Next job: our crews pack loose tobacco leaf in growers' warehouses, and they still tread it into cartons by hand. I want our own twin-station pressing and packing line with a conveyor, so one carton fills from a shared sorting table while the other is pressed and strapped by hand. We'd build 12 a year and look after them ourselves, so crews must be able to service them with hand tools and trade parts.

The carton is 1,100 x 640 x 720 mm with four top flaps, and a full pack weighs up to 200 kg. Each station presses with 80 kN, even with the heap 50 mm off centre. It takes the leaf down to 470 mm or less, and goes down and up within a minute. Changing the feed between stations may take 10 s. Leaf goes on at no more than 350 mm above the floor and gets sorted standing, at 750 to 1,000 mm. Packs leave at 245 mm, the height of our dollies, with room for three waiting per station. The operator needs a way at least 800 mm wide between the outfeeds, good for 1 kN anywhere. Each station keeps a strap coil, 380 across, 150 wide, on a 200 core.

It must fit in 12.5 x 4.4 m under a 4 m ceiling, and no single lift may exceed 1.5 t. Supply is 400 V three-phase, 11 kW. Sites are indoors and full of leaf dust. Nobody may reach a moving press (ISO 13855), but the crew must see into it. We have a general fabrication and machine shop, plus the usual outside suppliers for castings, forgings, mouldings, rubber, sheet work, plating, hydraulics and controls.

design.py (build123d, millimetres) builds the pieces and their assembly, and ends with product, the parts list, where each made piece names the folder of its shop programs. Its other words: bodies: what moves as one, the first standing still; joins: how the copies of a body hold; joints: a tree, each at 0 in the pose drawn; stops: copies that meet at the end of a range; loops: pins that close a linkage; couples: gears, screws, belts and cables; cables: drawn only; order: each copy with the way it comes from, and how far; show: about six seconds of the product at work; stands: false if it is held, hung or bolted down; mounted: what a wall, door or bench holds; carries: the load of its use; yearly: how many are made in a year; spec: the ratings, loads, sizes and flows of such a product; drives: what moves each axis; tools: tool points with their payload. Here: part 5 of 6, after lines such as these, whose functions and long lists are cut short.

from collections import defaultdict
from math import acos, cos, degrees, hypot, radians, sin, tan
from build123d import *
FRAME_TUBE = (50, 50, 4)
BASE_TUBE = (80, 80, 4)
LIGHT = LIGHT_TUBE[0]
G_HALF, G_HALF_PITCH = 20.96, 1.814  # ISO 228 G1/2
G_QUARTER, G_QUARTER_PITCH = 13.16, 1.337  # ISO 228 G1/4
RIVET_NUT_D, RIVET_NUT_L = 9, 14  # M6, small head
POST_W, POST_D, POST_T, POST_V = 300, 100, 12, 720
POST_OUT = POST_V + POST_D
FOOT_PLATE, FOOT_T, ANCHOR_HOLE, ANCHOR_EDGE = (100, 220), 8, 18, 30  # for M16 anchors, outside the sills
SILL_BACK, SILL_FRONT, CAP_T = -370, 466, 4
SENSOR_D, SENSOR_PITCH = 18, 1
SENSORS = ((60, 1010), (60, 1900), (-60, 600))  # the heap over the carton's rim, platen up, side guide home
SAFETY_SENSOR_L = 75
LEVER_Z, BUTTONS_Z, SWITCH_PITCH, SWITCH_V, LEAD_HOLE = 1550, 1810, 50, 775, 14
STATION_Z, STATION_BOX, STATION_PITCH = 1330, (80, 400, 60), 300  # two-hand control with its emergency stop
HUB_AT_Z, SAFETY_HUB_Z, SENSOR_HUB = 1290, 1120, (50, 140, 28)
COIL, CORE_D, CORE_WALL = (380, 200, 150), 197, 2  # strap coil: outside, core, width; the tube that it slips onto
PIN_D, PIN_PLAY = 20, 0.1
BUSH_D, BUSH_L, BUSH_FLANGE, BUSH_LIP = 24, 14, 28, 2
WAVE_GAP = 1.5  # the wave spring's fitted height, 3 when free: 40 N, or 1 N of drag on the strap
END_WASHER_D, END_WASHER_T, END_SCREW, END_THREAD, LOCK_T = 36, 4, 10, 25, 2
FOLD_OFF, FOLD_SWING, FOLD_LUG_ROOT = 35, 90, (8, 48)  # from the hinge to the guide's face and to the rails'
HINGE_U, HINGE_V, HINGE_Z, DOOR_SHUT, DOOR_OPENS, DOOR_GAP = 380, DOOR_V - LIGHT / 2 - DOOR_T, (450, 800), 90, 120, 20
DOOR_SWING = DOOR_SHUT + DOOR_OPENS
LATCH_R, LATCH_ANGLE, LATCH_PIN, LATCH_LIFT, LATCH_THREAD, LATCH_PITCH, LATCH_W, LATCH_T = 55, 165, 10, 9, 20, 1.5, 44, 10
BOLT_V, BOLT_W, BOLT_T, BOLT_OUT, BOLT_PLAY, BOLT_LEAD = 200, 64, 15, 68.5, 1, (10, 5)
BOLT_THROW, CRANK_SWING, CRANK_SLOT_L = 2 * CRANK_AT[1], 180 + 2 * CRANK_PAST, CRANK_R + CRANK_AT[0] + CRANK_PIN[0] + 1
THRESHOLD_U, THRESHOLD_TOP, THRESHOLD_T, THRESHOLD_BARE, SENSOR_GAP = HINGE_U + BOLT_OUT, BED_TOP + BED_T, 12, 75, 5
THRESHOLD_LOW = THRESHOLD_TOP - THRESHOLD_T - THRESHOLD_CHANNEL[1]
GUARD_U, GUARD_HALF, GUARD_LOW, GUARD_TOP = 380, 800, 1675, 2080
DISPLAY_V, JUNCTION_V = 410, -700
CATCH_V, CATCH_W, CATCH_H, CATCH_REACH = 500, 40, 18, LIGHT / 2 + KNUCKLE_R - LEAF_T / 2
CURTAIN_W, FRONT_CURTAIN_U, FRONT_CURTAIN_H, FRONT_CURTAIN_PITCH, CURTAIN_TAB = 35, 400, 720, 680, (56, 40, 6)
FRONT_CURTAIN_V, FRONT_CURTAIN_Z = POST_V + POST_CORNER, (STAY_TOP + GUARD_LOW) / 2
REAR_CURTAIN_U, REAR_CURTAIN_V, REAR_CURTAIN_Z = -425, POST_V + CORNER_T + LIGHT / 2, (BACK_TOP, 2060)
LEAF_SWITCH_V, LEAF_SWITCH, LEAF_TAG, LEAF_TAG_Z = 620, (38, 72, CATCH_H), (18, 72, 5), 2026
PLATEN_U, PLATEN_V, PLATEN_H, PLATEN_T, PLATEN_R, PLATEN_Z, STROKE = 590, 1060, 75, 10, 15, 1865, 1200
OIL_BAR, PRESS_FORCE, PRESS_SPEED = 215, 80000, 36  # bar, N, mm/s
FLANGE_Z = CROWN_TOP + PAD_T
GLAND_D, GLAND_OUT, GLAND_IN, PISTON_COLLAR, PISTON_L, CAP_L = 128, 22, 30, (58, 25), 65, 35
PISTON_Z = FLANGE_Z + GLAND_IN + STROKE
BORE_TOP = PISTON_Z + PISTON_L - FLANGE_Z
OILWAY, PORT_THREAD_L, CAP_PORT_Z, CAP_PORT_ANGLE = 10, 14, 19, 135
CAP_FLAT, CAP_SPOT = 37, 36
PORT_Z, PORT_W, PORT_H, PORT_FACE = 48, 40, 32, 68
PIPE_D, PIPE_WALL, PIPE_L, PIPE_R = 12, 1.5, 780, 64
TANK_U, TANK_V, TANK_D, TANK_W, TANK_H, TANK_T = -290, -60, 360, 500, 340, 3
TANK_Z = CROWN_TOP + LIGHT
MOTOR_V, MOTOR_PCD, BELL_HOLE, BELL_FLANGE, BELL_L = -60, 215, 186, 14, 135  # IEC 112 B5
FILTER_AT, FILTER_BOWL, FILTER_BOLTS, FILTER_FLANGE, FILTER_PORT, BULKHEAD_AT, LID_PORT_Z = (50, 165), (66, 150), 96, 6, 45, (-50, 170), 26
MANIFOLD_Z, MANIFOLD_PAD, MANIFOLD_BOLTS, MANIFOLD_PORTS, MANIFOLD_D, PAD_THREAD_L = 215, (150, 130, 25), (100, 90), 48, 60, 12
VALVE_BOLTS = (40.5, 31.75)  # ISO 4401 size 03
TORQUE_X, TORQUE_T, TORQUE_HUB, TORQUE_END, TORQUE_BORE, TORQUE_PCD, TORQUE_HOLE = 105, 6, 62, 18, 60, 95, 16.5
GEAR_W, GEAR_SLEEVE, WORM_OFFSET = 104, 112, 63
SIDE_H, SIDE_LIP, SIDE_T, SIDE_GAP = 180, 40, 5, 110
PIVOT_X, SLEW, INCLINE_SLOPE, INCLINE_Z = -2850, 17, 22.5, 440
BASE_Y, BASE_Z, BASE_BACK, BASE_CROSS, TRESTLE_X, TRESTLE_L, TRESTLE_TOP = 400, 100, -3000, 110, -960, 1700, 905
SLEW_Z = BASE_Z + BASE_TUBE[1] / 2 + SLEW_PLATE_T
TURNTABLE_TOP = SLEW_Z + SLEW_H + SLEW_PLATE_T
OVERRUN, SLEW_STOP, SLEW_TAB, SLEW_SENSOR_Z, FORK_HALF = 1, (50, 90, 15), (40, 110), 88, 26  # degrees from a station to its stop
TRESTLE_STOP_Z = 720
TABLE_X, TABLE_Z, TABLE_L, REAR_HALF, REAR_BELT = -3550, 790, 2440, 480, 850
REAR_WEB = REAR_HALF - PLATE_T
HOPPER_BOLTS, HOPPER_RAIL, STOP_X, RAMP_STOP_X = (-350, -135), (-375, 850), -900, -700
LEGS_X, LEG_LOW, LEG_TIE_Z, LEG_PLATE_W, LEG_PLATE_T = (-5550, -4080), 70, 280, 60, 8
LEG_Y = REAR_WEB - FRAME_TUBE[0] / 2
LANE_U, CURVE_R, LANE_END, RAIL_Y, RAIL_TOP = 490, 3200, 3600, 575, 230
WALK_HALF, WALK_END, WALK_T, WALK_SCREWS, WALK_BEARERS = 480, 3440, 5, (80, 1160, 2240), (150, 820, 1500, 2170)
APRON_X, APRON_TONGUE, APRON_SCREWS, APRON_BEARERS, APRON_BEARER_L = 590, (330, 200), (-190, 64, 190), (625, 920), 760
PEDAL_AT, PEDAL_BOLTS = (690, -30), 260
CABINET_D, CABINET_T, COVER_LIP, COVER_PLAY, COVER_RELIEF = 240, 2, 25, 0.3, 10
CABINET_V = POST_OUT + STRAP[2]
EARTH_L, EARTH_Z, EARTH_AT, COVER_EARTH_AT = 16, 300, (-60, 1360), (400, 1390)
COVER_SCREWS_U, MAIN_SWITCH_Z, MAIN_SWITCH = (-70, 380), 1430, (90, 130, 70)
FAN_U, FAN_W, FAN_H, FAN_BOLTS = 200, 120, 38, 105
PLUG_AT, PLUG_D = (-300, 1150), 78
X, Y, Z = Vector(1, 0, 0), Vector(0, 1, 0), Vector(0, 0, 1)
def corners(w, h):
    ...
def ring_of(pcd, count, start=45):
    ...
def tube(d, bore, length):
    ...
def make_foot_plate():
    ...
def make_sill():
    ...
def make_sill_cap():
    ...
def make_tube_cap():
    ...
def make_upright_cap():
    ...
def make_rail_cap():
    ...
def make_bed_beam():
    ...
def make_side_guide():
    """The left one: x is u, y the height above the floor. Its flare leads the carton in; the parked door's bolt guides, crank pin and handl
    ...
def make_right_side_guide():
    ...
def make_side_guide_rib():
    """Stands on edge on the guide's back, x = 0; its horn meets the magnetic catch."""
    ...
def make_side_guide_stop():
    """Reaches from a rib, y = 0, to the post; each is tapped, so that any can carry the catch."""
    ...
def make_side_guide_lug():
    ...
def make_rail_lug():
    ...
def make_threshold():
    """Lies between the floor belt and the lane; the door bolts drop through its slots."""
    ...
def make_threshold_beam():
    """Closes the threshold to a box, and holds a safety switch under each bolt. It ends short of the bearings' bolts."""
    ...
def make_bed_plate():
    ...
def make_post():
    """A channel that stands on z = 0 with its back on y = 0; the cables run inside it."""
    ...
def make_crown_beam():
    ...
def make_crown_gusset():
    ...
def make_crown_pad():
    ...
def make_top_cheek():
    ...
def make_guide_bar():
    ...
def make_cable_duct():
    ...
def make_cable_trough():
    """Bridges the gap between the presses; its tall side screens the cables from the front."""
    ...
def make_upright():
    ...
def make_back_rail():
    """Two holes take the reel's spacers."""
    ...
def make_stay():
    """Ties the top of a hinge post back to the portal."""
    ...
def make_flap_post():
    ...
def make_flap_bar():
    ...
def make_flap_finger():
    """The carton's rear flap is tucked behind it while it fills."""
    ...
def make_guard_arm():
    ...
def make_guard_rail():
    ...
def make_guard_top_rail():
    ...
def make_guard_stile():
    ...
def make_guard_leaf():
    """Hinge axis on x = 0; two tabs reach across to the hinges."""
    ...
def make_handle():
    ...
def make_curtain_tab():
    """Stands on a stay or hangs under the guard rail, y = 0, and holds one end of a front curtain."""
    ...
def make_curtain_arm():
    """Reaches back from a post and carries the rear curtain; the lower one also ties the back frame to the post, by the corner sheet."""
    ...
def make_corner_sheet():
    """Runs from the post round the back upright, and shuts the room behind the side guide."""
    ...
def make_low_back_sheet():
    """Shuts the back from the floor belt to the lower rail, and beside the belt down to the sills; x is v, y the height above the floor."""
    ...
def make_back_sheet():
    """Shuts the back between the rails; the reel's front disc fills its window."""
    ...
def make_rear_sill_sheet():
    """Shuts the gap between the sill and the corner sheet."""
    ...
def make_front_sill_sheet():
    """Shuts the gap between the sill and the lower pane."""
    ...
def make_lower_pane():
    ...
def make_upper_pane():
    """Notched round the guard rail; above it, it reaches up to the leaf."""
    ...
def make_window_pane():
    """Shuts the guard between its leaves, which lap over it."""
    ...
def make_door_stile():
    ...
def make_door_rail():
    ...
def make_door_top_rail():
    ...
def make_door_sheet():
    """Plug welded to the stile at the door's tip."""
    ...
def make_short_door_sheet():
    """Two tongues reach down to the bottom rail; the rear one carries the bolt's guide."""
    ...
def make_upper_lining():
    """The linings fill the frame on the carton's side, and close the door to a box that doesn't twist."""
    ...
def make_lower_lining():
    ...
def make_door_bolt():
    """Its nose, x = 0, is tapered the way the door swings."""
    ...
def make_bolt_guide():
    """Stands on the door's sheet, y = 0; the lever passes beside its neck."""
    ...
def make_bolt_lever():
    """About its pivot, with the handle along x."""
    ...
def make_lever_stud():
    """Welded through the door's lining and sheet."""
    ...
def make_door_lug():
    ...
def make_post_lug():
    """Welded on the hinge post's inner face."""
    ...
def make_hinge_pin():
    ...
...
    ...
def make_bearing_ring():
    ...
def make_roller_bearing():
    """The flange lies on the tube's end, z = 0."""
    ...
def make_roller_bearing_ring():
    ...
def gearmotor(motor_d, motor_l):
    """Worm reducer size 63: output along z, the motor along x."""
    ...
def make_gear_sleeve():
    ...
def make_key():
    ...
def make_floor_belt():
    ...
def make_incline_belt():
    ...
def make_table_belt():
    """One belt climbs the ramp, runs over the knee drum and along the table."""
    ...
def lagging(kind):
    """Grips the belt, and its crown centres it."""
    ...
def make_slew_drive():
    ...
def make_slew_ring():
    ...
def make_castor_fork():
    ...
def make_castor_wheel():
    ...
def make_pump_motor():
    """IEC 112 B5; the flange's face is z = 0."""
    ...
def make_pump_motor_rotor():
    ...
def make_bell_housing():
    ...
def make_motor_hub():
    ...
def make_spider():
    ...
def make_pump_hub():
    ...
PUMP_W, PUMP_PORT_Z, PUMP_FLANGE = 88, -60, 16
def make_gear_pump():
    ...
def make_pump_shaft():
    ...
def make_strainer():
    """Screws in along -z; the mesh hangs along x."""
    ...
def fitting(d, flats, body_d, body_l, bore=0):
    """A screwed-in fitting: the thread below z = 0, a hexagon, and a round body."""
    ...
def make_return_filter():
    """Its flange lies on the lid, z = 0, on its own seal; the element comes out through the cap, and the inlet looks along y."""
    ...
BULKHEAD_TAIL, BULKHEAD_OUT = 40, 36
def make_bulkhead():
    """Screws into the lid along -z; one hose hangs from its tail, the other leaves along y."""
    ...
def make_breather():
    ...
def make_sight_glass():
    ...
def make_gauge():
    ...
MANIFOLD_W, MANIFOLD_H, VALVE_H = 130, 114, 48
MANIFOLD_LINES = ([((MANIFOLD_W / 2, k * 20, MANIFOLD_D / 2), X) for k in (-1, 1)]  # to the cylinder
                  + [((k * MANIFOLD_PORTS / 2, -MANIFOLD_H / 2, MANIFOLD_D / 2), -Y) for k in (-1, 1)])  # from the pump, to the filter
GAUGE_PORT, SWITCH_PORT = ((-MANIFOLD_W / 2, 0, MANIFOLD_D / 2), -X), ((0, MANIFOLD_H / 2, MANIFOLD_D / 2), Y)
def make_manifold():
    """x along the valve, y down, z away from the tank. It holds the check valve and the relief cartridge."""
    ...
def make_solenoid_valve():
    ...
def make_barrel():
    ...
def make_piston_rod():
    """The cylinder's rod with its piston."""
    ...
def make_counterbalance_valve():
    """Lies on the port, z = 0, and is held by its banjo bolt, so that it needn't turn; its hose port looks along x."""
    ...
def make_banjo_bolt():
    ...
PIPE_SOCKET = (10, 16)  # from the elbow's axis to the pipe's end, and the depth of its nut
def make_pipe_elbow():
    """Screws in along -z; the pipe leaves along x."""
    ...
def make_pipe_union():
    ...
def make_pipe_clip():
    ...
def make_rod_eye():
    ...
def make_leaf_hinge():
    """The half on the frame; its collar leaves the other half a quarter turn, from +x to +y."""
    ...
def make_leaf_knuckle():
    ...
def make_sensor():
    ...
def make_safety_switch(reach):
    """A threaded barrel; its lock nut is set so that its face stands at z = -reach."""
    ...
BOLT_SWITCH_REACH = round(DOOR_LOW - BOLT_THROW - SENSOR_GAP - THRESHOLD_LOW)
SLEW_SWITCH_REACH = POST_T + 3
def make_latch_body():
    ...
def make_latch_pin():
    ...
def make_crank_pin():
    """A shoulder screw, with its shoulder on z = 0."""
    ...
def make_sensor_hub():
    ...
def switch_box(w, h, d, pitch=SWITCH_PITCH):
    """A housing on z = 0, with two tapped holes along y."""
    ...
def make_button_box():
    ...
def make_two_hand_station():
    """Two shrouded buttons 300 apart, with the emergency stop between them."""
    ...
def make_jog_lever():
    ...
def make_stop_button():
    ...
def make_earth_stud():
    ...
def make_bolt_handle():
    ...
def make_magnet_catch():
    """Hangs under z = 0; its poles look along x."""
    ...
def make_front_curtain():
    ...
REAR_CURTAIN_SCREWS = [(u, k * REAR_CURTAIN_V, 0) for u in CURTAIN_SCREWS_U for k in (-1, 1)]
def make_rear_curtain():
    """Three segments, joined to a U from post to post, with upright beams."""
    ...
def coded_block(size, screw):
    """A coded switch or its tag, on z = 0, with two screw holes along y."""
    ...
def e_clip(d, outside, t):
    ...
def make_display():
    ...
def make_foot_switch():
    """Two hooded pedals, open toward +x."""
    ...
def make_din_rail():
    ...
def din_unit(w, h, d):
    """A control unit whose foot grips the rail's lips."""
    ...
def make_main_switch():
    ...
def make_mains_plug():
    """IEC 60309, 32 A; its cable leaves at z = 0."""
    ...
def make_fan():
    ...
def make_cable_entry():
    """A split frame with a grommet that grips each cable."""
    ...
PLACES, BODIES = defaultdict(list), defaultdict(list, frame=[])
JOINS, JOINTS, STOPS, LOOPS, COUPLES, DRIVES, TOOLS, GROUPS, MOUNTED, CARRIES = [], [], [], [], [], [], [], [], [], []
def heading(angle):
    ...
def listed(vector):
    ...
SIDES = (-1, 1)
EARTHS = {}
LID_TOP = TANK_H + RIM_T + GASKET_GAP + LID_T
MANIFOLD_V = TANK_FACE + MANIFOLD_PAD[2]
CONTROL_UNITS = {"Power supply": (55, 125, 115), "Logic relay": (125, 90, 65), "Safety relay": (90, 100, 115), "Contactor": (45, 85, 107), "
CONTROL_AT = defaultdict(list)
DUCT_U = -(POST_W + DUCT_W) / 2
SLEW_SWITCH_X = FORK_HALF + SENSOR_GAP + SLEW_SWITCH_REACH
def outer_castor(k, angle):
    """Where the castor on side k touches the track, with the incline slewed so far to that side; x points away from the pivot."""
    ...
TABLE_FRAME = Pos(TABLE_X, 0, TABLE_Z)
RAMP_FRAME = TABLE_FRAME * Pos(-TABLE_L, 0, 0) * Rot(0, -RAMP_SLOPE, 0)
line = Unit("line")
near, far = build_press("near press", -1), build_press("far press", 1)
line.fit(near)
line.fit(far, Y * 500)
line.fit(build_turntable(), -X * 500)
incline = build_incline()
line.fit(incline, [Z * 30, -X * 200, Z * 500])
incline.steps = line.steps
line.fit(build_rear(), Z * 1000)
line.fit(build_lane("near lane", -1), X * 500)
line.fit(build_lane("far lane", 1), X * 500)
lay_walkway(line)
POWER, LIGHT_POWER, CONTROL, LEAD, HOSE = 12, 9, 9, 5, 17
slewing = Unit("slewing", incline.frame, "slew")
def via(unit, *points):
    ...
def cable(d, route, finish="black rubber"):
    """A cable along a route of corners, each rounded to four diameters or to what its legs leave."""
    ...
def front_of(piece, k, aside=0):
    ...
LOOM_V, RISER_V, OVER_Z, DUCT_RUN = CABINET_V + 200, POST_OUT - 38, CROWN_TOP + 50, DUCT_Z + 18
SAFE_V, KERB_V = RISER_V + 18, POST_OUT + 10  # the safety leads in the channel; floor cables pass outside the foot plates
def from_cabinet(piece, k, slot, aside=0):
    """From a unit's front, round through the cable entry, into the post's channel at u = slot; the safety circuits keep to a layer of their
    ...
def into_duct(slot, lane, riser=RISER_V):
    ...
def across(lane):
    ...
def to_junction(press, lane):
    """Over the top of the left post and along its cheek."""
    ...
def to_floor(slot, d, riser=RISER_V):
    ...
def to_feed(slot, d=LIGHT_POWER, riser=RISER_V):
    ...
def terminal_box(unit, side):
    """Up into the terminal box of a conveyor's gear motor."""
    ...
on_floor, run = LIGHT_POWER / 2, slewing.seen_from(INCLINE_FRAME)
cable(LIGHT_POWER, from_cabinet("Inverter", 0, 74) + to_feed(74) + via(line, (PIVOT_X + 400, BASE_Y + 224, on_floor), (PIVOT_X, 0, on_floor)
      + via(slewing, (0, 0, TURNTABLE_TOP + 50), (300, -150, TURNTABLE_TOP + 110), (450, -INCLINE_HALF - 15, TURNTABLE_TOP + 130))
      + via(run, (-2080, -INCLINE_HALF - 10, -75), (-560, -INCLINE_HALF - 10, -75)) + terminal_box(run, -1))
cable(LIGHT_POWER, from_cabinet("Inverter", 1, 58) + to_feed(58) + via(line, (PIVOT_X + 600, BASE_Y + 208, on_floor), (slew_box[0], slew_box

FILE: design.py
leg_x, leg_y, under_side = LEGS_X[1] + FRAME_TUBE[0] / 2 + 8, LEG_Y, TABLE_Z - SIDE_H / 2 - 25
table_run = line.seen_from(TABLE_FRAME)


def up_leg(slot, aside, riser=RISER_V):
    return to_feed(slot, riser=riser) + via(line, (leg_x + 500, BASE_Y + 150 + slot, on_floor), (leg_x, leg_y + aside, on_floor))


cable(LIGHT_POWER, from_cabinet("Inverter", 2, 90) + up_leg(90, -70) + via(line, (leg_x, leg_y - 70, LEG_TIE_Z), (leg_x, -leg_y, LEG_TIE_Z), (leg_x, -leg_y, TABLE_Z - 260)) + terminal_box(table_run, -1))

# Safety circuits
low = LEAD / 2
stop_v, ramp_run = REAR_WEB + 28, line.seen_from(RAMP_FRAME)
cable(CONTROL, from_cabinet("Safety relay", 0, 6, -28) + up_leg(6, 47, SAFE_V) + via(line, (leg_x, leg_y + 47, under_side - 15)) + via(table_run, (STOP_X + 15, stop_v, -130), (STOP_X + 15, stop_v, -36)))
cable(CONTROL, via(table_run, (STOP_X - 15, stop_v, -36), (STOP_X - 15, stop_v, -115), (-TABLE_L + 25, stop_v, -115)) + via(ramp_run, (RAMP_STOP_X, stop_v, -115), (RAMP_STOP_X, stop_v, -36)))
leg_face = BASE_Y + BASE_TUBE[0] / 2
cable(LEAD, from_cabinet("Safety relay", 0, 34, -20) + to_feed(34, LEAD, SAFE_V) + via(line, (TRESTLE_X - 70, leg_face + 28, low), (TRESTLE_X - 70, leg_face + 28, 200), (TRESTLE_X, leg_face + 28, 400), (TRESTLE_X, leg_face + 28, TRESTLE_STOP_Z - 36)))
for k, slot, aside in ((1, 46, -12), (-1, 66, -4)):
    tail, behind = SLEW_SWITCH_X - SLEW_SWITCH_REACH + SAFETY_SENSOR_L, TRESTLE_X - 120 - slot
    cable(LEAD, from_cabinet("Safety relay", 0, slot, aside) + to_feed(slot, LEAD, SAFE_V) + via(line, (behind, leg_face + 50, low), *[(behind, k * (leg_face + 50), low)] * (k < 0), (behind, k * (leg_face + 50), TRESTLE_TOP - 120))
          + via(line.seen_from(outer_castor(k, SLEW)), (tail + 40, 0, -130), (tail + 40, 0, SLEW_SENSOR_Z), (tail, 0, SLEW_SENSOR_Z)))
switch_tail = THRESHOLD_LOW + BOLT_SWITCH_REACH - SAFETY_SENSOR_L
for press, inner, slot, lane, floor_slot, aside in ((far, -1, -90, 30, -40, 4), (near, 1, -72, 41, -20, 20)):
    u, v = POST_W / 2 - 50, inner * SWITCH_V
    leave, over = inner * (POST_V - 170), OVER_Z + 25
    down = via(press, (DUCT_U + lane, leave, DUCT_RUN), (DUCT_U + lane, leave, over), (-90, leave, over), (-90, v - inner * 10, over), (u, v - inner * 10, over), (u, v, STATION_Z), (POST_W / 2, v, STATION_Z))
    cable(CONTROL, from_cabinet("Safety relay", 0, slot, aside) + into_duct(slot, lane, SAFE_V) + (across(lane) if press is near else []) + down)
    front = SILL_FRONT + 30 - floor_slot
    cable(LEAD, from_cabinet("Safety relay", 0, floor_slot, aside + 8) + to_floor(floor_slot, LEAD, SAFE_V)[:2] + via(far, (front, KERB_V, low)) + (via(far, (front, -POST_V, low)) + via(near, (front, POST_V, low)) if press is near else [])
          + via(press, (front, BOLT_V + 4, low), (THRESHOLD_U, BOLT_V + 4, 60), (THRESHOLD_U, BOLT_V + 4, switch_tail)))
    cable(LEAD, via(press, (THRESHOLD_U, BOLT_V - 4, switch_tail), (THRESHOLD_U, BOLT_V - 4, 100), (THRESHOLD_U, -BOLT_V, 100), (THRESHOLD_U, -BOLT_V, switch_tail)))

# Earth
EARTH = "#a8b820 plastic"
earth_bar = front_of("Terminals", 0, -80)
cable(LEAD, via(far, earth_bar, (earth_bar[0], LOOM_V + 18, earth_bar[2]), (earth_bar[0], LOOM_V + 18, EARTH_AT[1])) + EARTHS["cabinet"][::-1], EARTH)
cable(LEAD, EARTHS["cabinet"] + via(far, (60, LOOM_V, EARTH_AT[1] + 15), (250, LOOM_V - 60, EARTH_AT[1] + 40)) + EARTHS["cover"][::-1], EARTH)
cable(LEAD, from_cabinet("Terminals", 0, 24, -80) + via(far, (24, RISER_V, EARTH_Z)) + EARTHS["far press", 1][::-1], EARTH)
cable(LEAD, EARTHS["far press", -1] + via(line, (0, 0, EARTH_Z - 40)) + EARTHS["near press", 1][::-1], EARTH)
cable(LEAD, EARTHS["far press", 1] + via(far, (0, RISER_V - 25, 100), (0, KERB_V - 12, low), (SILL_BACK - 170, KERB_V - 12, low)) + via(line, (TRESTLE_X - 100, BASE_Y + 120, low)) + EARTHS["base"][::-1], EARTH)
cable(LEAD, EARTHS["base"] + via(line, (TRESTLE_X - 300, BASE_Y + 130, low), (LEGS_X[1] + 80, BASE_Y + 130, low)) + EARTHS["table"][::-1], EARTH)
cable(LEAD, EARTHS["base"] + via(line, (TRESTLE_X - 300, BASE_Y + 110, low), (PIVOT_X + 330, BASE_Y + 110, low), (PIVOT_X, 14, low), (PIVOT_X, 14, SLEW_Z))
      + via(slewing, (4, 13, TURNTABLE_TOP + 60)) + EARTHS["incline"][::-1], EARTH)

# Inside the cabinet
switch_u, switch_v = CABINET_BACK - MAIN_SWITCH[2] / 2, CABINET_V + CABINET_D / 2
cable(16, via(far, (*PLUG_AT, PLUG_D / 2), (PLUG_AT[0], PLUG_AT[1] - 70, PLUG_D / 2), (switch_u, switch_v, 10), (switch_u, switch_v, MAIN_SWITCH_Z - MAIN_SWITCH[1] / 2)))
fan = (FAN_U - FAN_W / 2, switch_v, CABINET_LOW + FAN_H / 2)
cable(LEAD, via(far, supply := front_of("Power supply", 0, 0), (supply[0], LOOM_V + 28, supply[2]), (fan[0] - 40, LOOM_V + 28, fan[2] + 40), (fan[0] - 40, fan[1], fan[2]), fan), "grey rubber")
SWITCHED = [(piece, k) for piece in ("Motor starter", "Floor starter", "Inverter") for k in range(len(CONTROL_AT[piece]))]
for d, start, end, depth in [(POWER, None, ("Terminals", 0, 70), 25), (POWER, ("Terminals", 0, 50), ("Contactor", 0, -12), 22), (POWER, ("Contactor", 0, 12), ("Contactor", 1, -12), 0),
                             *((LIGHT_POWER, ("Contactor", 1, 12), (piece, k, 15), 10) for piece, k in SWITCHED),
                             *((LEAD, ("Safety relay", 0, 0), (piece, k, 0), -2) for piece in ("Contactor", "Inverter", "Motor starter") for k in range(len(CONTROL_AT[piece]))),
                             *((LEAD, ("Logic relay", 0, 20), (piece, k, -15), -12) for piece, k in SWITCHED),
                             (LEAD, ("Terminals", 0, 30), ("Power supply", 0, -12), 0), (LEAD, ("Power supply", 0, 12), ("Logic relay", 0, -40), -20), (CONTROL, ("Logic relay", 0, 0), ("Terminals", 0, 10), -30),
                             (CONTROL, ("Logic relay", 0, 45), ("Safety relay", 0, -24), -20), (CONTROL, ("Safety relay", 0, 16), ("Terminals", 0, -10), -10)]:
    b = front_of(*end)
    first = [(CABINET_BACK, switch_v, MAIN_SWITCH_Z), (CABINET_BACK + 50, switch_v, MAIN_SWITCH_Z), (CABINET_BACK + 50, LOOM_V + depth, MAIN_SWITCH_Z)] if start is None else [a := front_of(*start), (a[0], LOOM_V + depth, a[2])]
    cable(d, via(far, *first, (b[0], LOOM_V + depth, b[2]), b), "grey rubber")

for press, outer in ((near, -1), (far, 1)):
    # Sensors and switches, to the hub in their post
    hub_v, lead_v = POST_V + POST_T + SENSOR_HUB[2] + 6, POST_OUT - 32
    for k in SIDES:
        for (u, z), port in zip(SENSORS, (-36, 36, -12)):
            cable(LEAD, via(press, (k * u, k * (POST_V + 46), z), (k * u, k * lead_v, z), (k * u, k * lead_v, HUB_AT_Z + port), (0, k * lead_v, HUB_AT_Z + port), (0, k * hub_v, HUB_AT_Z + port)))
        z, u = LEVER_Z if k == outer else BUTTONS_Z, POST_W / 2 - 32
        cable(LEAD, via(press, (POST_W / 2, k * SWITCH_V, z), (u, k * SWITCH_V, z), (u, k * lead_v, HUB_AT_Z + 12), (0, k * lead_v, HUB_AT_Z + 12), (0, k * hub_v, HUB_AT_Z + 12)))
    # Light curtains and leaf switches, to the lower hub in the right post through the flanges' spare holes and over its top, and on to the safety relay
    inside, beside, beyond = POST_W / 2 - 25, GUARD_HALF - LIGHT - 6, POST_W / 2 + 35
    spare, switch_u, switch_z = BUTTONS_Z if outer > 0 else LEVER_Z, GUARD_U - LEAF_SWITCH[0] / 2, GUARD_TOP - LIGHT - LEAF_SWITCH[2] / 2
    front = {k: [(FRONT_CURTAIN_U, k * FRONT_CURTAIN_V, GUARD_LOW - 65), (FRONT_CURTAIN_U, k * beside, GUARD_LOW - 65), (GUARD_U - 60, k * beside, GUARD_LOW - 65)] for k in SIDES}
    leads = [[(-beyond, REAR_CURTAIN_V + CURTAIN_W / 2, z), (-beyond, lead_v, z), (-beyond, SWITCH_V, hole), (-inside, SWITCH_V, hole)]
             for z, hole in ((REAR_CURTAIN_Z[0] + CURTAIN_W / 2, STATION_Z), (REAR_CURTAIN_Z[1] - CURTAIN_W / 2, BUTTONS_Z))]
    leads.append([*front[1], (GUARD_U - 60, beside, GUARD_LOW + LIGHT / 2), (beyond, beside - 2, GUARD_LOW + LIGHT / 2), (beyond, SWITCH_V, spare), (inside, SWITCH_V, spare)])
    leads.append([(switch_u, LEAF_SWITCH_V + 10, switch_z), (switch_u - 25, LEAF_SWITCH_V + 10, switch_z), (switch_u - 25, beside, switch_z), (beyond, beside, switch_z), (beyond, beside, OVER_Z), (inside, beside, OVER_Z)])
    for lead, port in zip(leads, (-36, -12, 12, 36)):
        cable(LEAD, via(press, *lead, (lead[-1][0], lead_v, SAFETY_HUB_Z + port), (0, lead_v, SAFETY_HUB_Z + port), (0, hub_v, SAFETY_HUB_Z + port)))
    link = [(switch_u, LEAF_SWITCH_V - 10, switch_z), (switch_u - 25, LEAF_SWITCH_V - 10, switch_z), (GUARD_U - LIGHT / 2 - 4, CATCH_V, GUARD_TOP - 28)]
    cable(LEAD, via(press, *link, *[(u, -v, z) for u, v, z in link[::-1]]))
    cable(LEAD, via(press, *front[-1], (GUARD_U - 60, JUNCTION_V - 35, GUARD_TOP + 20), (GUARD_U - 35, JUNCTION_V - 35, GUARD_TOP + 20)))
    trunk = [(-110, POST_V + 26, SAFETY_HUB_Z + 50), (-SENSOR_HUB[0] / 2, POST_V + 26, SAFETY_HUB_Z + 50)]
    if press is far:
        cable(LEAD + 1, from_cabinet("Safety relay", 0, -56, -38) + via(far, (-56, SAFE_V, 1520), (-110, POST_V + 26, 1450), *trunk))
    else:
        lane, leave = 22, POST_V - 130
        cable(LEAD + 1, from_cabinet("Safety relay", 0, 84, 38) + into_duct(84, lane, SAFE_V) + across(lane)
              + via(near, (DUCT_U + lane, leave, DUCT_RUN), (DUCT_U + lane, leave, over), (-110, leave, over), (-110, POST_V + 26, over), *trunk))
    # The left post's hub, to the junction box; on the near post the spare length hangs in loops
    loops = [(u * (1 - n / 8), -POST_OUT - 8 - 12 * n, z + rise * n) for n in range(3) for u, z, rise in ((120, 1780, 0), (40, 1990, -25), (-70, 1800, 0), (30, 1540, 40))] if outer < 0 else []
    cable(CONTROL, via(press, (25, -POST_V - 26, HUB_AT_Z + 50), (80, -POST_V - 26, HUB_AT_Z + 50), (80, -POST_V - 40, 1640), *loops, (100, -RISER_V, 2030), (100, -RISER_V, OVER_Z + 15),
                       (GUARD_U, -RISER_V + 20, OVER_Z + 15), (GUARD_U, JUNCTION_V - 20, OVER_Z + 5), (GUARD_U, JUNCTION_V - 20, GUARD_TOP + 90)))
    # Valve solenoids and pressure switch
    valve_v, valve_z = TANK_V + MANIFOLD_V + MANIFOLD_D + 55, TANK_Z + MANIFOLD_Z
    ends = [[(TANK_U + k * 58, valve_v + 35, valve_z - 130), (TANK_U + k * 58, valve_v + 35, valve_z), (TANK_U + k * 58, valve_v, valve_z)] for k in SIDES]
    ends.append([(TANK_U, valve_v - 85, valve_z - 165), (TANK_U, valve_v - 85, valve_z - 124)])
    for n, end in enumerate(ends):
        v = JUNCTION_V + 10 + 8 * n
        cable(LEAD + 1, via(press, (GUARD_U, v, GUARD_TOP + 90), (GUARD_U, v, 2270 - 7 * n), (-80, -280, 2280 - 7 * n), (-92, -110, 2252 - 7 * n), (-92, 250, 2252 - 7 * n), *end))
    # Hoses: pump to the lid's bulkhead and on to the manifold; manifold to the filter and to the cylinder's two ports
    tank, pump_z = press.seen_from(Pos(TANK_U, TANK_V, TANK_Z)), LID_TOP + BELL_FLANGE - BELL_L + PUMP_PORT_Z
    cable(HOSE, via(tank, (-PUMP_W / 2 - 30, MOTOR_V, pump_z), (-135, MOTOR_V, pump_z), (-135, 60, pump_z), (*BULKHEAD_AT, pump_z + 20), (*BULKHEAD_AT, LID_TOP - BULKHEAD_TAIL)))
    for k, (u, v) in zip(SIDES, ((BULKHEAD_AT[0], BULKHEAD_AT[1] + BULKHEAD_OUT), (FILTER_AT[0], FILTER_AT[1] + FILTER_PORT + 30))):
        port = Vector(k * MANIFOLD_PORTS / 2, MANIFOLD_V + MANIFOLD_D / 2, MANIFOLD_Z + MANIFOLD_H / 2 + 30)
        cable(HOSE, via(tank, (u, v, LID_TOP + LID_PORT_Z), (u, port.Y, LID_TOP + LID_PORT_Z), port))
    port_u, port_v = TANK_U + MANIFOLD_W / 2 + 30, TANK_V + MANIFOLD_V + MANIFOLD_D / 2
    union = heading(CAP_PORT_ANGLE) * PIPE_R + Z * (PISTON_Z + PISTON_L + CAP_PORT_Z - PIPE_SOCKET[0] - PIPE_L - 34)
    cable(HOSE, via(press, (port_u, port_v, valve_z + 20), (-40, port_v, valve_z + 20), (-20, port_v - 20, valve_z + 160), union - Z * 70, union))
    cable(HOSE, via(press, (port_u, port_v, valve_z - 20), (20, port_v, valve_z - 20), (0, PORT_FACE + 22, valve_z - 20), (0, PORT_FACE + 22, FLANGE_Z + PORT_Z + 70)))

# The right posts' hubs, the display and the foot switch
hub_side = [(-25, POST_V + 26, HUB_AT_Z + 50), (-70, POST_V + 26, HUB_AT_Z + 50)]
cable(CONTROL, from_cabinet("Terminals", 0, -12, -30) + via(far, (-12, RISER_V, 1520), (-70, POST_V + 26, 1500), *hub_side[::-1]))
cable(CONTROL, via(near, *hub_side, (-70, POST_V + 26, OVER_Z), (-70, POST_V - 150, OVER_Z), (DUCT_U + 30, POST_V - 200, OVER_Z), (DUCT_U + 30, 400, DUCT_RUN)) + to_junction(near, 30))
behind_rail = (GUARD_U - LIGHT / 2 - 4, GUARD_TOP - 15)
cable(LEAD + 1, via(near, (GUARD_U - 30, DISPLAY_V, GUARD_TOP + 40), (GUARD_U - 70, DISPLAY_V, GUARD_TOP + 40), (behind_rail[0], DISPLAY_V - 160, behind_rail[1]), (behind_rail[0], JUNCTION_V + 200, behind_rail[1]),
                    (GUARD_U - 80, JUNCTION_V + 25, GUARD_TOP + 45), (GUARD_U - 35, JUNCTION_V + 25, GUARD_TOP + 45)))
pedal = Vector(PEDAL_AT[0] - 100, PEDAL_AT[1], RAIL_TOP + WALK_T + 35)
cable(CONTROL + 3, via(near, (-25, -POST_V - 26, HUB_AT_Z - 50), (-122, -POST_V - 26, HUB_AT_Z - 50), (-122, -RISER_V, 1050), (-122, -RISER_V, 330), (-40, -POST_OUT - 15, 230), (20, -POST_OUT - 15, 510), (POST_W / 2 + 20, -POST_OUT - 15, 520),
                       (POST_W / 2 + 20, -POST_V - 15, 530), (POST_W / 2 + 40, -POST_V - 20, 330), (POST_W / 2 + 20, -POST_V - 20, FOOT_T + 7), (SILL_BACK - 30, -POST_V - 20, FOOT_T + 7), (SILL_BACK - 30, POST_OUT, 6))
      + via(line, (APRON_TONGUE[0] - 60, 0, 6), (APRON_TONGUE[0] - 60, 0, pedal.Z), pedal - X * 90, pedal))


def doors_at(angle, presses=("near", "far")):
    return {f"{press} press {hand} door": angle for press in presses for hand in ("left", "right")}


def latches_at(lift):
    return {f"{press} press {hand} latch": lift for press in ("near", "far") for hand in ("left", "right")}


def guides_at(angle):
    return {f"{press} press {hand} guide": angle for press in ("near", "far") for hand in ("left", "right")}


def levers_at(angle, presses=("near", "far")):
    return {f"{door} lever": value for door, value in doors_at(angle, presses).items()}


def feed(turns):
    return {"table belt": 360 * turns, "incline belt": 540 * turns}


# The side guides fold aside while the doors leave their parking place. A carton runs into each press; the doors are shut and bolted. The far carton is filled,
# and pressed while the feed fills the near one; then its doors open and it rolls out while the near one is pressed.
SHOW = [
    {"move": {**latches_at(LATCH_LIFT), **guides_at(FOLD_SWING)}, "seconds": 0.3},
    {"move": doors_at(DOOR_SWING), "seconds": 0.6},
    {"move": guides_at(0), "seconds": 0.3},
    {"move": {"near press floor": 360, "far press floor": 360, **latches_at(0)}, "seconds": 0.3},
    {"move": doors_at(DOOR_SHUT), "seconds": 0.5},
    {"move": {**levers_at(CRANK_SWING), **feed(1)}, "seconds": 0.5},
    {"move": {"slew": -2 * SLEW}, "seconds": 0.6},
    {"move": {"far press platen": STROKE, "far press pump": 1440, **feed(2)}, "seconds": 0.9},
    {"move": {"far press platen": 0, "far press pump": 2520, "far press reel": 360}, "seconds": 0.6},
    {"move": {"slew": 0, **levers_at(0, ["far"])}, "seconds": 0.6},
    {"move": {"near press platen": STROKE, "near press pump": 1440, **doors_at(DOOR_SWING, ["far"])}, "seconds": 0.9},
    {"move": {"near press platen": 0, "near press pump": 2520, "near press reel": 360, "far press floor": -720, **{f"far lane roller {k + 1}": 720 for k in range(8)}}, "seconds": 0.7},
]

SPEC = {
    "grams": 3669000,
    "volts": 400,
    "watts": 11000,
    "loads": [{"on": tool["on"], "newtons": PRESS_FORCE, "way": [0, 0, 1], "at": tool["at"]} for tool in TOOLS] + [{"in": "Barrel-1", "bar": OIL_BAR}],
    "flows": [{"of": "hydraulic oil", "bar": OIL_BAR, "in": near.point(union + Z * 5), "out": near.point((0, 0, PISTON_Z + PISTON_L + 5)), "bore": 8}],
}


def placed(piece, shape_):
    return [place * shape_ for place in PLACES[piece]]


if __name__ == "__main__":
    assembly = Compound(children=[
        *placed("Foot plate", make_foot_plate()),  # Foot plate
        *placed("Sill", make_sill()),  # Sill
        *placed("Sill cap", make_sill_cap()),  # Sill cap
        *placed("Bed plate", make_bed_plate()),  # Bed plate
        *placed("Crown gusset", make_crown_gusset()),  # Crown gusset
        *placed("Top cheek", make_top_cheek()),  # Top cheek
        *placed("Cable trough", make_cable_trough()),  # Cable trough
        *placed("Cable duct", make_cable_duct()),  # Cable duct
        *placed("Upright", make_upright()),  # Upright
        *placed("Stay", make_stay()),  # Stay
        *placed("Back rail", make_back_rail()),  # Back rail
        *placed("Flap post", make_flap_post()),  # Flap post
        *placed("Flap bar", make_flap_bar()),  # Flap bar
        *placed("Flap finger", make_flap_finger()),  # Flap finger
        *placed("Guard arm", make_guard_arm()),  # Guard arm
        *placed("Guard rail", make_guard_rail()),  # Guard rail
        *placed("Guard top rail", make_guard_top_rail()),  # Guard top rail
        *placed("Guard stile", make_guard_stile()),  # Guard stile
        *placed("Tube cap", make_tube_cap()),  # Tube cap
        *placed("Upright cap", make_upright_cap()),  # Upright cap
        *placed("Rail cap", make_rail_cap()),  # Rail cap
        *placed("Handle", make_handle()),  # Handle
        *placed("Door stile", make_door_stile()),  # Door stile
        *placed("Door rail", make_door_rail()),  # Door rail
        *placed("Door top rail", make_door_top_rail()),  # Door top rail
        *placed("Upper lining", make_upper_lining()),  # Upper lining
        *placed("Lower lining", make_lower_lining()),  # Lower lining
        *placed("Door lug", make_door_lug()),  # Door lug
        *placed("Post lug", make_post_lug()),  # Post lug
        *placed("Latch plate", make_latch_plate()),  # Latch plate
        *placed("Quadrant", make_quadrant()),  # Quadrant
        *placed("Reel plate", make_reel_plate()),  # Reel plate
        *placed("Reel spacer", make_reel_spacer()),  # Reel spacer
        *placed("Reel hub", make_reel_hub()),  # Reel hub
        *placed("Reel disc", make_reel_disc()),  # Reel disc
        *placed("Reel core", make_reel_core()),  # Reel core
        *placed("Cabinet strap", make_cabinet_strap()),  # Cabinet strap
        *placed("Lane rail", make_lane_rail()),  # Lane rail
        *placed("Walkway rail", make_walkway_rail()),  # Walkway rail
        *placed("Long curve rail", make_long_curve_rail()),  # Long curve rail
        *placed("Short curve rail", make_short_curve_rail()),  # Short curve rail
        *placed("Lane comb", make_lane_comb()),  # Lane comb
        *placed("Long curve comb", make_long_curve_comb()),  # Long curve comb
        *placed("Short curve comb", make_short_curve_comb()),  # Short curve comb
        *placed("Lane tie", make_lane_tie()),  # Lane tie
        *placed("Curve tie", make_curve_tie()),  # Curve tie
        *placed("Tank arm", make_tank_arm()),  # Tank arm
        *placed("Post", make_post()),  # Post
        *placed("Bed beam", make_bed_beam()),  # Bed beam
        *placed("Threshold", make_threshold()),  # Threshold
        *placed("Threshold beam", make_threshold_beam()),  # Threshold beam
        *placed("Crown beam", make_crown_beam()),  # Crown beam

        *placed("Crown pad", make_crown_pad()),  # Crown pad
        *placed("Guard leaf", make_guard_leaf()),  # Guard leaf
        *placed("Door sheet", make_door_sheet()),  # Door sheet
        *placed("Short door sheet", make_short_door_sheet()),  # Short door sheet
        *placed("Bolt guide", make_bolt_guide()),  # Bolt guide
        *placed("Lever stud", make_lever_stud()),  # Lever stud
        *placed("Side guide", make_side_guide()),  # Side guide
        *placed("Cabinet", make_cabinet()),  # Cabinet
        *placed("Cabinet front", make_cabinet_front()),  # Cabinet front
        *placed("Screw pad", make_screw_pad()),  # Screw pad
        *placed("Cabinet cover", make_cabinet_cover()),  # Cabinet cover
        *placed("Bearing plate", make_bearing_plate()),  # Bearing plate
        *placed("Floor plate", make_floor_plate()),  # Floor plate
        *placed("Tail plate", make_tail_plate()),  # Tail plate
        *placed("Knee plate", make_knee_plate()),  # Knee plate
        *placed("Take-up lug", make_take_up_lug()),  # Take-up lug
        *placed("Tail lug", make_tail_lug()),  # Tail lug
        *placed("Torque pin", make_torque_pin()),  # Torque pin
        *placed("Short torque pin", make_short_torque_pin()),  # Short torque pin
        *placed("Incline side", make_incline_side()),  # Incline side
        *placed("Table side", make_table_side()),  # Table side
        *placed("Ramp side", make_ramp_side()),  # Ramp side
        *placed("Incline tie", make_incline_tie()),  # Incline tie
        *placed("Rear tie", make_rear_tie()),  # Rear tie
        *placed("Incline bed", make_incline_bed()),  # Incline bed
        *placed("Table bed", make_table_bed()),  # Table bed
        *placed("Ramp bed", make_ramp_bed()),  # Ramp bed
        *placed("Ramp board", make_ramp_board()),  # Ramp board
        *placed("Table board", make_table_board()),  # Table board
        *placed("Ramp spill strip", make_ramp_spill_strip()),  # Ramp spill strip
        *placed("Table spill strip", make_table_spill_strip()),  # Table spill strip
        *placed("Hopper rail", make_hopper_rail()),  # Hopper rail
        *placed("Head plate", make_head_plate()),  # Head plate
        *placed("Spout", make_spout()),  # Spout
        *placed("Incline nip guard", make_incline_nip_guard()),  # Incline nip guard
        *placed("Rear nip guard", make_rear_nip_guard()),  # Rear nip guard
        *placed("Chute", make_chute()),  # Chute
        *placed("Chute tie", make_chute_tie()),  # Chute tie
        *placed("Table leg", make_table_leg()),  # Table leg
        *placed("Leg tie", make_leg_tie()),  # Leg tie
        *placed("Leg plate", make_leg_plate()),  # Leg plate
        *placed("Base beam", make_base_beam()),  # Base beam
        *placed("Base cross beam", make_base_cross_beam()),  # Base cross beam
        *placed("Trestle leg", make_trestle_leg()),  # Trestle leg
        *placed("Trestle beam", make_trestle_beam()),  # Trestle beam
        *placed("Track", make_track()),  # Track
        *placed("Slew stop", make_slew_stop()),  # Slew stop
        *placed("Sensor tab", make_sensor_tab()),  # Sensor tab
        *placed("Slew base plate", make_slew_base_plate()),  # Slew base plate
        *placed("Turntable", make_turntable()),  # Turntable
        *placed("Slew arm", make_slew_arm()),  # Slew arm
        *placed("Slew strut", make_slew_strut()),  # Slew strut
        *placed("Pivot gusset", make_pivot_gusset()),  # Pivot gusset
        *placed("Wheel hanger", make_wheel_hanger()),  # Wheel hanger
        *placed("Wheel beam", make_wheel_beam()),  # Wheel beam
        *placed("Castor plate", make_castor_plate()),  # Castor plate
        *placed("Hopper board", make_hopper_board()),  # Hopper board
        *placed("Far hopper board", make_far_hopper_board()),  # Far hopper board
        *placed("Door bolt", make_door_bolt()),  # Door bolt
        *placed("Bolt lever", make_bolt_lever()),  # Bolt lever
        *placed("Skirt", make_skirt()),  # Skirt
        *placed("Tail skirt", make_tail_skirt()),  # Tail skirt
        *placed("Tail wall", make_tail_wall()),  # Tail wall
        *placed("Incline spill strip", make_incline_spill_strip()),  # Incline spill strip
        *placed("Tail spill strip", make_tail_spill_strip()),  # Tail spill strip
        *placed("Platen", make_platen()),  # Platen
        *placed("Platen rib", make_platen_rib()),  # Platen rib
        *placed("Cross rib", make_cross_rib()),  # Cross rib
        *placed("Rib spacer", make_rib_spacer()),  # Rib spacer
        *placed("Guide arm", make_guide_arm()),  # Guide arm
        *placed("Guide bridge", make_guide_bridge()),  # Guide bridge
        *placed("Guide leg", make_guide_leg()),  # Guide leg
        *placed("Guide cap", make_guide_cap()),  # Guide cap
        *placed("Shoe plate", make_shoe_plate()),  # Shoe plate
        *placed("Tank body", make_tank_body()),  # Tank body
        *placed("Tank side", make_tank_side()),  # Tank side
        *placed("Tank glass side", make_tank_glass_side()),  # Tank glass side
        *placed("Tank baffle", make_tank_baffle()),  # Tank baffle
        *placed("Tank rim", make_tank_rim()),  # Tank rim
        *placed("Tank lid", make_tank_lid()),  # Tank lid
        *placed("Manifold pad", make_manifold_pad()),  # Manifold pad
        *placed("Glass boss", make_glass_boss()),  # Glass boss
        *placed("Walkway", make_walkway()),  # Walkway
        *placed("Apron", make_apron()),  # Apron
        *placed("Walkway bearer", make_walkway_bearer()),  # Walkway bearer
        *placed("Apron bearer", make_apron_bearer()),  # Apron bearer
        *placed("Apron stringer", make_apron_stringer()),  # Apron stringer
        *placed("Roller tube", make_roller_tube()),  # Roller tube
        *placed("Curve roller tube", make_curve_roller_tube()),  # Curve roller tube
        *placed("Roller axle", make_roller_axle()),  # Roller axle
        *placed("Curve roller axle", make_curve_roller_axle()),  # Curve roller axle
        *placed("Return roller tube", make_return_roller_tube()),  # Return roller tube
        *placed("Return roller axle", make_return_roller_axle()),  # Return roller axle
        *placed("End washer", make_end_washer()),  # End washer
        *placed("Torque arm", make_torque_arm()),  # Torque arm
        *placed("Oil pipe", make_oil_pipe()),  # Oil pipe
        *placed("Guide bar", make_guide_bar()),  # Guide bar
        *placed("Reel axle", make_reel_axle()),  # Reel axle
        *placed("Floor drum", make_floor_drum()),  # Floor drum
        *placed("Incline drum", make_incline_drum()),  # Incline drum
        *placed("Rear drum", make_rear_drum()),  # Rear drum
        *placed("Floor drum core", make_floor_drum_core()),  # Floor drum core
        *placed("Incline drum core", make_incline_drum_core()),  # Incline drum core
        *placed("Rear drum core", make_rear_drum_core()),  # Rear drum core
        *placed("Floor drum disc", make_floor_drum_disc()),  # Floor drum disc
        *placed("Drum disc", make_drum_disc()),  # Drum disc
        *placed("Idler stub", make_idler_stub()),  # Idler stub
        *placed("Drive stub", make_drive_stub()),  # Drive stub
        *placed("Hinge pin", make_hinge_pin()),  # Hinge pin
        *placed("Platen pin", make_platen_pin()),  # Platen pin
        *placed("Guide shoe", make_guide_shoe()),  # Guide shoe
        *placed("Tank gasket", make_tank_gasket()),  # Tank gasket
        *placed("Right side guide", make_right_side_guide()),  # Right side guide
        *placed("Side guide rib", make_side_guide_rib()),  # Side guide rib
        *placed("Side guide lug", make_side_guide_lug()),  # Side guide lug
        *placed("Side guide stop", make_side_guide_stop()),  # Side guide stop
        *placed("Rail lug", make_rail_lug()),  # Rail lug
        *placed("Corner sheet", make_corner_sheet()),  # Corner sheet
        *placed("Low back sheet", make_low_back_sheet()),  # Low back sheet
        *placed("Back sheet", make_back_sheet()),  # Back sheet
        *placed("Rear sill sheet", make_rear_sill_sheet()),  # Rear sill sheet
        *placed("Front sill sheet", make_front_sill_sheet()),  # Front sill sheet
        *placed("Curtain arm", make_curtain_arm()),  # Curtain arm
        *placed("Curtain tab", make_curtain_tab()),  # Curtain tab
        *placed("Lower pane", make_lower_pane()),  # Lower pane
        *placed("Upper pane", make_upper_pane()),  # Upper pane
        *placed("Window pane", make_window_pane()),  # Window pane
        *placed("Weld nut M20", nut(20)),  # Weld nut M20
        *placed("Levelling foot", make_levelling_foot()),  # Levelling foot
        *placed("Bush", make_bush()),  # Bush
        *placed("Bearing housing", make_bearing_housing()),  # Bearing housing
        *placed("Bearing ring", make_bearing_ring()),  # Bearing ring
        *placed("Roller bearing", make_roller_bearing()),  # Roller bearing
        *placed("Roller bearing ring", make_roller_bearing_ring()),  # Roller bearing ring
        *placed("Floor gearmotor", gearmotor(140, 205)),  # Floor gearmotor
        *placed("Floor gearmotor sleeve", make_gear_sleeve()),  # Floor gearmotor sleeve
        *placed("Incline gearmotor", gearmotor(158, 230)),  # Incline gearmotor
        *placed("Incline gearmotor sleeve", make_gear_sleeve()),  # Incline gearmotor sleeve
        *placed("Rear gearmotor", gearmotor(158, 230)),  # Rear gearmotor
        *placed("Rear gearmotor sleeve", make_gear_sleeve()),  # Rear gearmotor sleeve
        *placed("Key", make_key()),  # Key
        *placed("Floor belt", make_floor_belt()),  # Floor belt
        *placed("Incline belt", make_incline_belt()),  # Incline belt
        *placed("Table belt", make_table_belt()),  # Table belt
        *placed("Incline lagging", lagging("Incline")),  # Incline lagging
        *placed("Rear lagging", lagging("Rear")),  # Rear lagging
        *placed("Slew drive", make_slew_drive()),  # Slew drive
        *placed("Slew ring", make_slew_ring()),  # Slew ring
        *placed("Castor fork", make_castor_fork()),  # Castor fork
        *placed("Castor wheel", make_castor_wheel()),  # Castor wheel
        *placed("Pump motor", make_pump_motor()),  # Pump motor
        *placed("Pump motor rotor", make_pump_motor_rotor()),  # Pump motor rotor
        *placed("Bell housing", make_bell_housing()),  # Bell housing
        *placed("Motor hub", make_motor_hub()),  # Motor hub
        *placed("Spider", make_spider()),  # Spider
        *placed("Pump hub", make_pump_hub()),  # Pump hub
        *placed("Gear pump", make_gear_pump()),  # Gear pump
        *placed("Pump shaft", make_pump_shaft()),  # Pump shaft
        *placed("Strainer", make_strainer()),  # Strainer
        *placed("Return filter", make_return_filter()),  # Return filter
        *placed("Bulkhead", make_bulkhead()),  # Bulkhead
        *placed("Breather", make_breather()),  # Breather
        *placed("Sight glass", make_sight_glass()),  # Sight glass
        *placed("Hose nipple", fitting(G_HALF, 27, 17, 18, 9)),  # Hose nipple
        *placed("Manifold", make_manifold()),  # Manifold
        *placed("Solenoid valve", make_solenoid_valve()),  # Solenoid valve
        *placed("Gauge", make_gauge()),  # Gauge
        *placed("Pressure switch", fitting(G_QUARTER, 24, 28, 55)),  # Pressure switch
        *placed("Barrel", make_barrel()),  # Barrel
        *placed("Piston rod", make_piston_rod()),  # Piston rod
        *placed("Counterbalance valve", make_counterbalance_valve()),  # Counterbalance valve
        *placed("Banjo bolt", make_banjo_bolt()),  # Banjo bolt
        *placed("Pipe elbow", make_pipe_elbow()),  # Pipe elbow
        *placed("Pipe union", make_pipe_union()),  # Pipe union
        *placed("Pipe clip", make_pipe_clip()),  # Pipe clip
        *placed("Rod eye", make_rod_eye()),  # Rod eye
        *placed("Drain plug", make_sight_glass()),  # Drain plug
        *placed("Lock washer", tube(16.6, 10.7, LOCK_T)),  # Lock washer
        *placed("Rivet nut M6", tube(RIVET_NUT_D, 6, RIVET_NUT_L)),  # Rivet nut M6
        *placed("Hinge clip", e_clip(12, 23, 1.3)),  # Hinge clip
        *placed("Latch body", make_latch_body()),  # Latch body
        *placed("Latch pin", make_latch_pin()),  # Latch pin
        *placed("Bolt handle", make_bolt_handle()),  # Bolt handle
        *placed("Crank pin", make_crank_pin()),  # Crank pin
        *placed("Magnet catch", make_magnet_catch()),  # Magnet catch
        *placed("Earth stud", make_earth_stud()),  # Earth stud
        *placed("Stop button", make_stop_button()),  # Stop button
        *placed("Leaf hinge", make_leaf_hinge()),  # Leaf hinge
        *placed("Leaf knuckle", make_leaf_knuckle()),  # Leaf knuckle
        *placed("Reel collar", make_reel_collar()),  # Reel collar
        *placed("Wave washer", tube(BUSH_FLANGE, PIN_D + 1, WAVE_GAP)),  # Wave washer
        *placed("Strap coil", tube(*COIL)),  # Strap coil
        *placed("Sensor", make_sensor()),  # Sensor
        *placed("Bolt switch", make_safety_switch(BOLT_SWITCH_REACH)),  # Bolt switch
        *placed("Slew switch", make_safety_switch(SLEW_SWITCH_REACH)),  # Slew switch
        *placed("Front light curtain sender", make_front_curtain()),  # Front light curtain sender
        *placed("Front light curtain receiver", make_front_curtain()),  # Front light curtain receiver
        *placed("Rear light curtain sender", make_rear_curtain()),  # Rear light curtain sender
        *placed("Rear light curtain receiver", make_rear_curtain()),  # Rear light curtain receiver
        *placed("Leaf switch", coded_block(LEAF_SWITCH, 6)),  # Leaf switch
        *placed("Leaf tag", coded_block(LEAF_TAG, 5)),  # Leaf tag
        *placed("Sensor hub", make_sensor_hub()),  # Sensor hub
        *placed("Button box", make_button_box()),  # Button box
        *placed("Two-hand station", make_two_hand_station()),  # Two-hand station
        *placed("Jog lever", make_jog_lever()),  # Jog lever
        *placed("Junction box", switch_box(70, 100, 90)),  # Junction box
        *placed("Display", make_display()),  # Display
        *placed("Foot switch", make_foot_switch()),  # Foot switch
        *placed("DIN rail", make_din_rail()),  # DIN rail
        *placed("Power supply", din_unit(*CONTROL_UNITS["Power supply"])),  # Power supply
        *placed("Logic relay", din_unit(*CONTROL_UNITS["Logic relay"])),  # Logic relay
        *placed("Safety relay", din_unit(*CONTROL_UNITS["Safety relay"])),  # Safety relay
        *placed("Contactor", din_unit(*CONTROL_UNITS["Contactor"])),  # Contactor
        *placed("Inverter", din_unit(*CONTROL_UNITS["Inverter"])),  # Inverter
        *placed("Floor starter", din_unit(*CONTROL_UNITS["Floor starter"])),  # Floor starter
        *placed("Motor starter", din_unit(*CONTROL_UNITS["Motor starter"])),  # Motor starter
        *placed("Terminals", din_unit(*CONTROL_UNITS["Terminals"])),  # Terminals
        *placed("Main switch", make_main_switch()),  # Main switch
        *placed("Mains plug", make_mains_plug()),  # Mains plug
        *placed("Fan", make_fan()),  # Fan
        *placed("Cable entry", make_cable_entry()),  # Cable entry
        *placed("Bolt M6x12", hex_bolt(6, 12)),  # Bolt M6x12
        *placed("Bolt M8x12", hex_bolt(8, 12)),  # Bolt M8x12
        *placed("Bolt M5x8", hex_bolt(5, 8)),  # Bolt M5x8
        *placed("Bolt M8x20", hex_bolt(8, 20)),  # Bolt M8x20
        *placed("Bolt M8x25", hex_bolt(8, 25)),  # Bolt M8x25
        *placed("Bolt M10x25", hex_bolt(10, 25)),  # Bolt M10x25
        *placed("Bolt M12x25", hex_bolt(12, 25)),  # Bolt M12x25
        *placed("Bolt M12x40", hex_bolt(12, 40)),  # Bolt M12x40
        *placed("Bolt M12x70", hex_bolt(12, 70)),  # Bolt M12x70
        *placed("Bolt M12x100", hex_bolt(12, 100)),  # Bolt M12x100
        *placed("Bolt M14x35", hex_bolt(14, 35)),  # Bolt M14x35
        *placed("Bolt M20x45", hex_bolt(20, 45)),  # Bolt M20x45
        *placed("Screw M5x60", cap_screw(5, 60)),  # Screw M5x60
        *placed("Screw M6x25", cap_screw(6, 25)),  # Screw M6x25
        *placed("Screw M5x35", cap_screw(5, 35)),  # Screw M5x35
        *placed("Set screw M6x6", set_screw(6, 6)),  # Set screw M6x6
        *placed("Screw M6x12", cap_screw(6, 12)),  # Screw M6x12
        *placed("Screw M5x12", cap_screw(5, 12)),  # Screw M5x12
        *placed("Set screw M8x10", set_screw(8, 10)),  # Set screw M8x10
        *placed("Screw M8x12", cap_screw(8, 12)),  # Screw M8x12
        *placed("Screw M10x20", cap_screw(10, 20)),  # Screw M10x20
        *placed("Screw M8x30", cap_screw(8, 30)),  # Screw M8x30
        *placed("Screw M8x70", cap_screw(8, 70)),  # Screw M8x70
        *placed("Screw M5x8", button_screw(5, 8)),  # Screw M5x8
        *placed("Screw M5x10", button_screw(5, 10)),  # Screw M5x10
        *placed("Screw M6x16", button_screw(6, 16)),  # Screw M6x16
        *placed("Pane screw", make_pane_screw()),  # Pane screw
        *placed("Nut M12", nut(12)),  # Nut M12
        *placed("Nut M14", nut(14)),  # Nut M14
        *placed("Lock nut M20", nut(20, THIN_NUT)),  # Lock nut M20
    ])

S235, S355 = "mild steel S235", "structural steel S355"
CREAM, PALE_GREY, BEIGE, TAUPE = "#dcdfcf paint", "#b4bcb2 paint", "#a19d88 paint", "#9c948c paint"
CHARCOAL, YELLOW, GREEN, MOTOR_GREY, MOTOR_BLUE = "#3f4146 paint", "#d6a021 paint", "#4c7c55 paint", "#777a7a paint", "#22384c paint"
ZINC, BRIGHT = "zinc steel", "steel"
FLANGE_BEARING = "flange bearing UCFL206"
ROLLER_BEARING = "sealed conveyor roller bearing for tube 60 x 2, axle 15"
FLOOR_GEAR = "worm gear motor size 63, 50:1, 400 V 0.37 kW"
INCLINE_GEAR = "worm gear motor size 63, 40:1, 400 V 0.75 kW"
REAR_GEAR = "worm gear motor size 63, 60:1, 400 V 0.55 kW"
SLEW_GEAR = "self-locking worm slewing drive with motor, 1400:1, 400 V 0.18 kW"
PUMP_MOTOR = "three-phase motor IEC 112 B5, 400 V 4 kW, 1450 rpm"
PUMP = "gear pump group 2, 6 cm3"
COUPLING = "jaw coupling size 24"
CASTOR = "fixed castor 125, 300 kg"
LEAF_HINGE = "weld-on hinge 80 with stops"
CYLINDER = "double-acting hydraulic cylinder 70/45 x 1200, front flange, ports G1/2, 250 bar, with seals and guide rings"
PLUNGER = "indexing plunger M20 x 1.5, pin 10, with spring 15 to 35 N"
FRONT_CURTAIN = "safety light curtain type 4, 720 long, resolution 14, 8 ms, IP67, 24 V 4 W"
REAR_CURTAIN = "safety light curtain type 4, segments 240, 1520 and 240 on rigid corner links, resolution 14, 18 ms, IP67, 24 V 6 W"


def made(folder, material, finish):
    return {"folder": folder, "material": material, "finish": finish}


def bought(name, finish, grams, threads=(), **more):
    return {"bought": name, "finish": finish, "grams": grams, **({"threads": threads} if threads else {}), **more}


def tapped(d, pitch, starts, way, length, male=False):
    return [{"male": male, "d": d, "pitch": pitch, "from": listed(start), "to": listed(Vector(start) + way * length)} for start in starts]


def safety_switch(reach):
    return bought("inductive safety switch M18, range 8, two channels, PL d, 24 V", "nickel", 110, tapped(SENSOR_D, SENSOR_PITCH, [(0, 0, 0)], -Z, reach, male=True))


STEM = tapped(G_HALF, G_HALF_PITCH, [(0, 0, 0)], -Z, FITTING_L, male=True)
CYLINDER_THREADS = (tapped(G_HALF, G_HALF_PITCH, [(0, PORT_FACE, PORT_Z)], -Y, PORT_THREAD_L)
                    + tapped(G_HALF, G_HALF_PITCH, [heading(CAP_PORT_ANGLE) * CAP_FLAT + Z * (BORE_TOP + CAP_PORT_Z)], -heading(CAP_PORT_ANGLE), PORT_THREAD_L))
SMALL_STEM = tapped(G_QUARTER, G_QUARTER_PITCH, [(0, 0, 0)], -Z, 9, male=True)
BOX_THREADS = tapped(6, 1, [(0, k * SWITCH_PITCH / 2, 0) for k in SIDES], Z, 14)
FRONT_CURTAIN_THREADS = tapped(6, 1, [(0, k * FRONT_CURTAIN_PITCH / 2, 0) for k in SIDES], Z, 14)
REAR_CURTAIN_THREADS = tapped(6, 1, REAR_CURTAIN_SCREWS, Z, 14)
GEAR_THREADS = [t for k in SIDES for t in tapped(8, 1.25, [(x, y, k * GEAR_W / 2) for x, y in ring_of(TORQUE_PCD, 4)], -k * Z, 16)]
MANIFOLD_THREADS = (tapped(5, 0.8, [(x, y, MANIFOLD_D) for x, y in corners(*VALVE_BOLTS)], -Z, 14)
                    + [t for mouth, out in MANIFOLD_LINES for t in tapped(G_HALF, G_HALF_PITCH, [mouth], -out, 16)]
                    + [t for mouth, out in (GAUGE_PORT, SWITCH_PORT) for t in tapped(G_QUARTER, G_QUARTER_PITCH, [mouth], -out, 12)])

product = {
    "name": "Twin-station tobacco pressing and packing line",
    "yearly": 12,
    "pieces": {
        "Foot plate": made("foot_plate", S235, CREAM),
        "Sill": made("sill", S235, CREAM),
        "Sill cap": made("sill_cap", S235, CREAM),
        "Bed plate": made("bed_plate", S235, CREAM),
        "Crown gusset": made("crown_gusset", S235, CREAM),
        "Top cheek": made("top_cheek", S235, CREAM),
        "Cable trough": made("cable_trough", S235, CREAM),
        "Cable duct": made("cable_duct", S235, CREAM),
        "Upright": made("upright", S235, CREAM),
        "Stay": made("stay", S235, CREAM),
        "Back rail": made("back_rail", S355, CREAM),
        "Flap post": made("flap_post", S235, CREAM),
        "Flap bar": made("flap_bar", S235, CREAM),
        "Flap finger": made("flap_finger", S235, CREAM),
        "Guard arm": made("guard_arm", S235, CREAM),
        "Guard rail": made("guard_rail", S235, CREAM),
        "Guard top rail": made("guard_top_rail", S235, CREAM),
        "Guard stile": made("guard_stile", S235, CREAM),
        "Tube cap": made("tube_cap", S235, CREAM),
        "Upright cap": made("upright_cap", S235, CREAM),
        "Rail cap": made("rail_cap", S235, CREAM),
        "Handle": made("handle", S235, CREAM),
        "Door stile": made("door_stile", S235, CREAM),
        "Door rail": made("door_rail", S235, CREAM),
        "Door top rail": made("door_top_rail", S235, CREAM),
        "Upper lining": made("upper_lining", S235, CREAM),
        "Lower lining": made("lower_lining", S235, CREAM),
        "Door lug": made("door_lug", S235, CREAM),
        "Post lug": made("post_lug", S235, CREAM),
        "Latch plate": made("latch_plate", S235, CREAM),
        "Quadrant": made("quadrant", S355, CREAM),
        "Reel plate": made("reel_plate", S235, CREAM),
        "Reel spacer": made("reel_spacer", S235, CREAM),
        "Reel hub": made("reel_hub", S235, CREAM),
        "Reel disc": made("reel_disc", S235, CREAM),
        "Reel core": made("reel_core", S235, CREAM),
        "Cabinet strap": made("cabinet_strap", S235, CREAM),
        "Lane rail": made("lane_rail", S235, CREAM),
        "Walkway rail": made("walkway_rail", S235, CREAM),
        "Long curve rail": made("long_curve_rail", S235, CREAM),
        "Short curve rail": made("short_curve_rail", S235, CREAM),
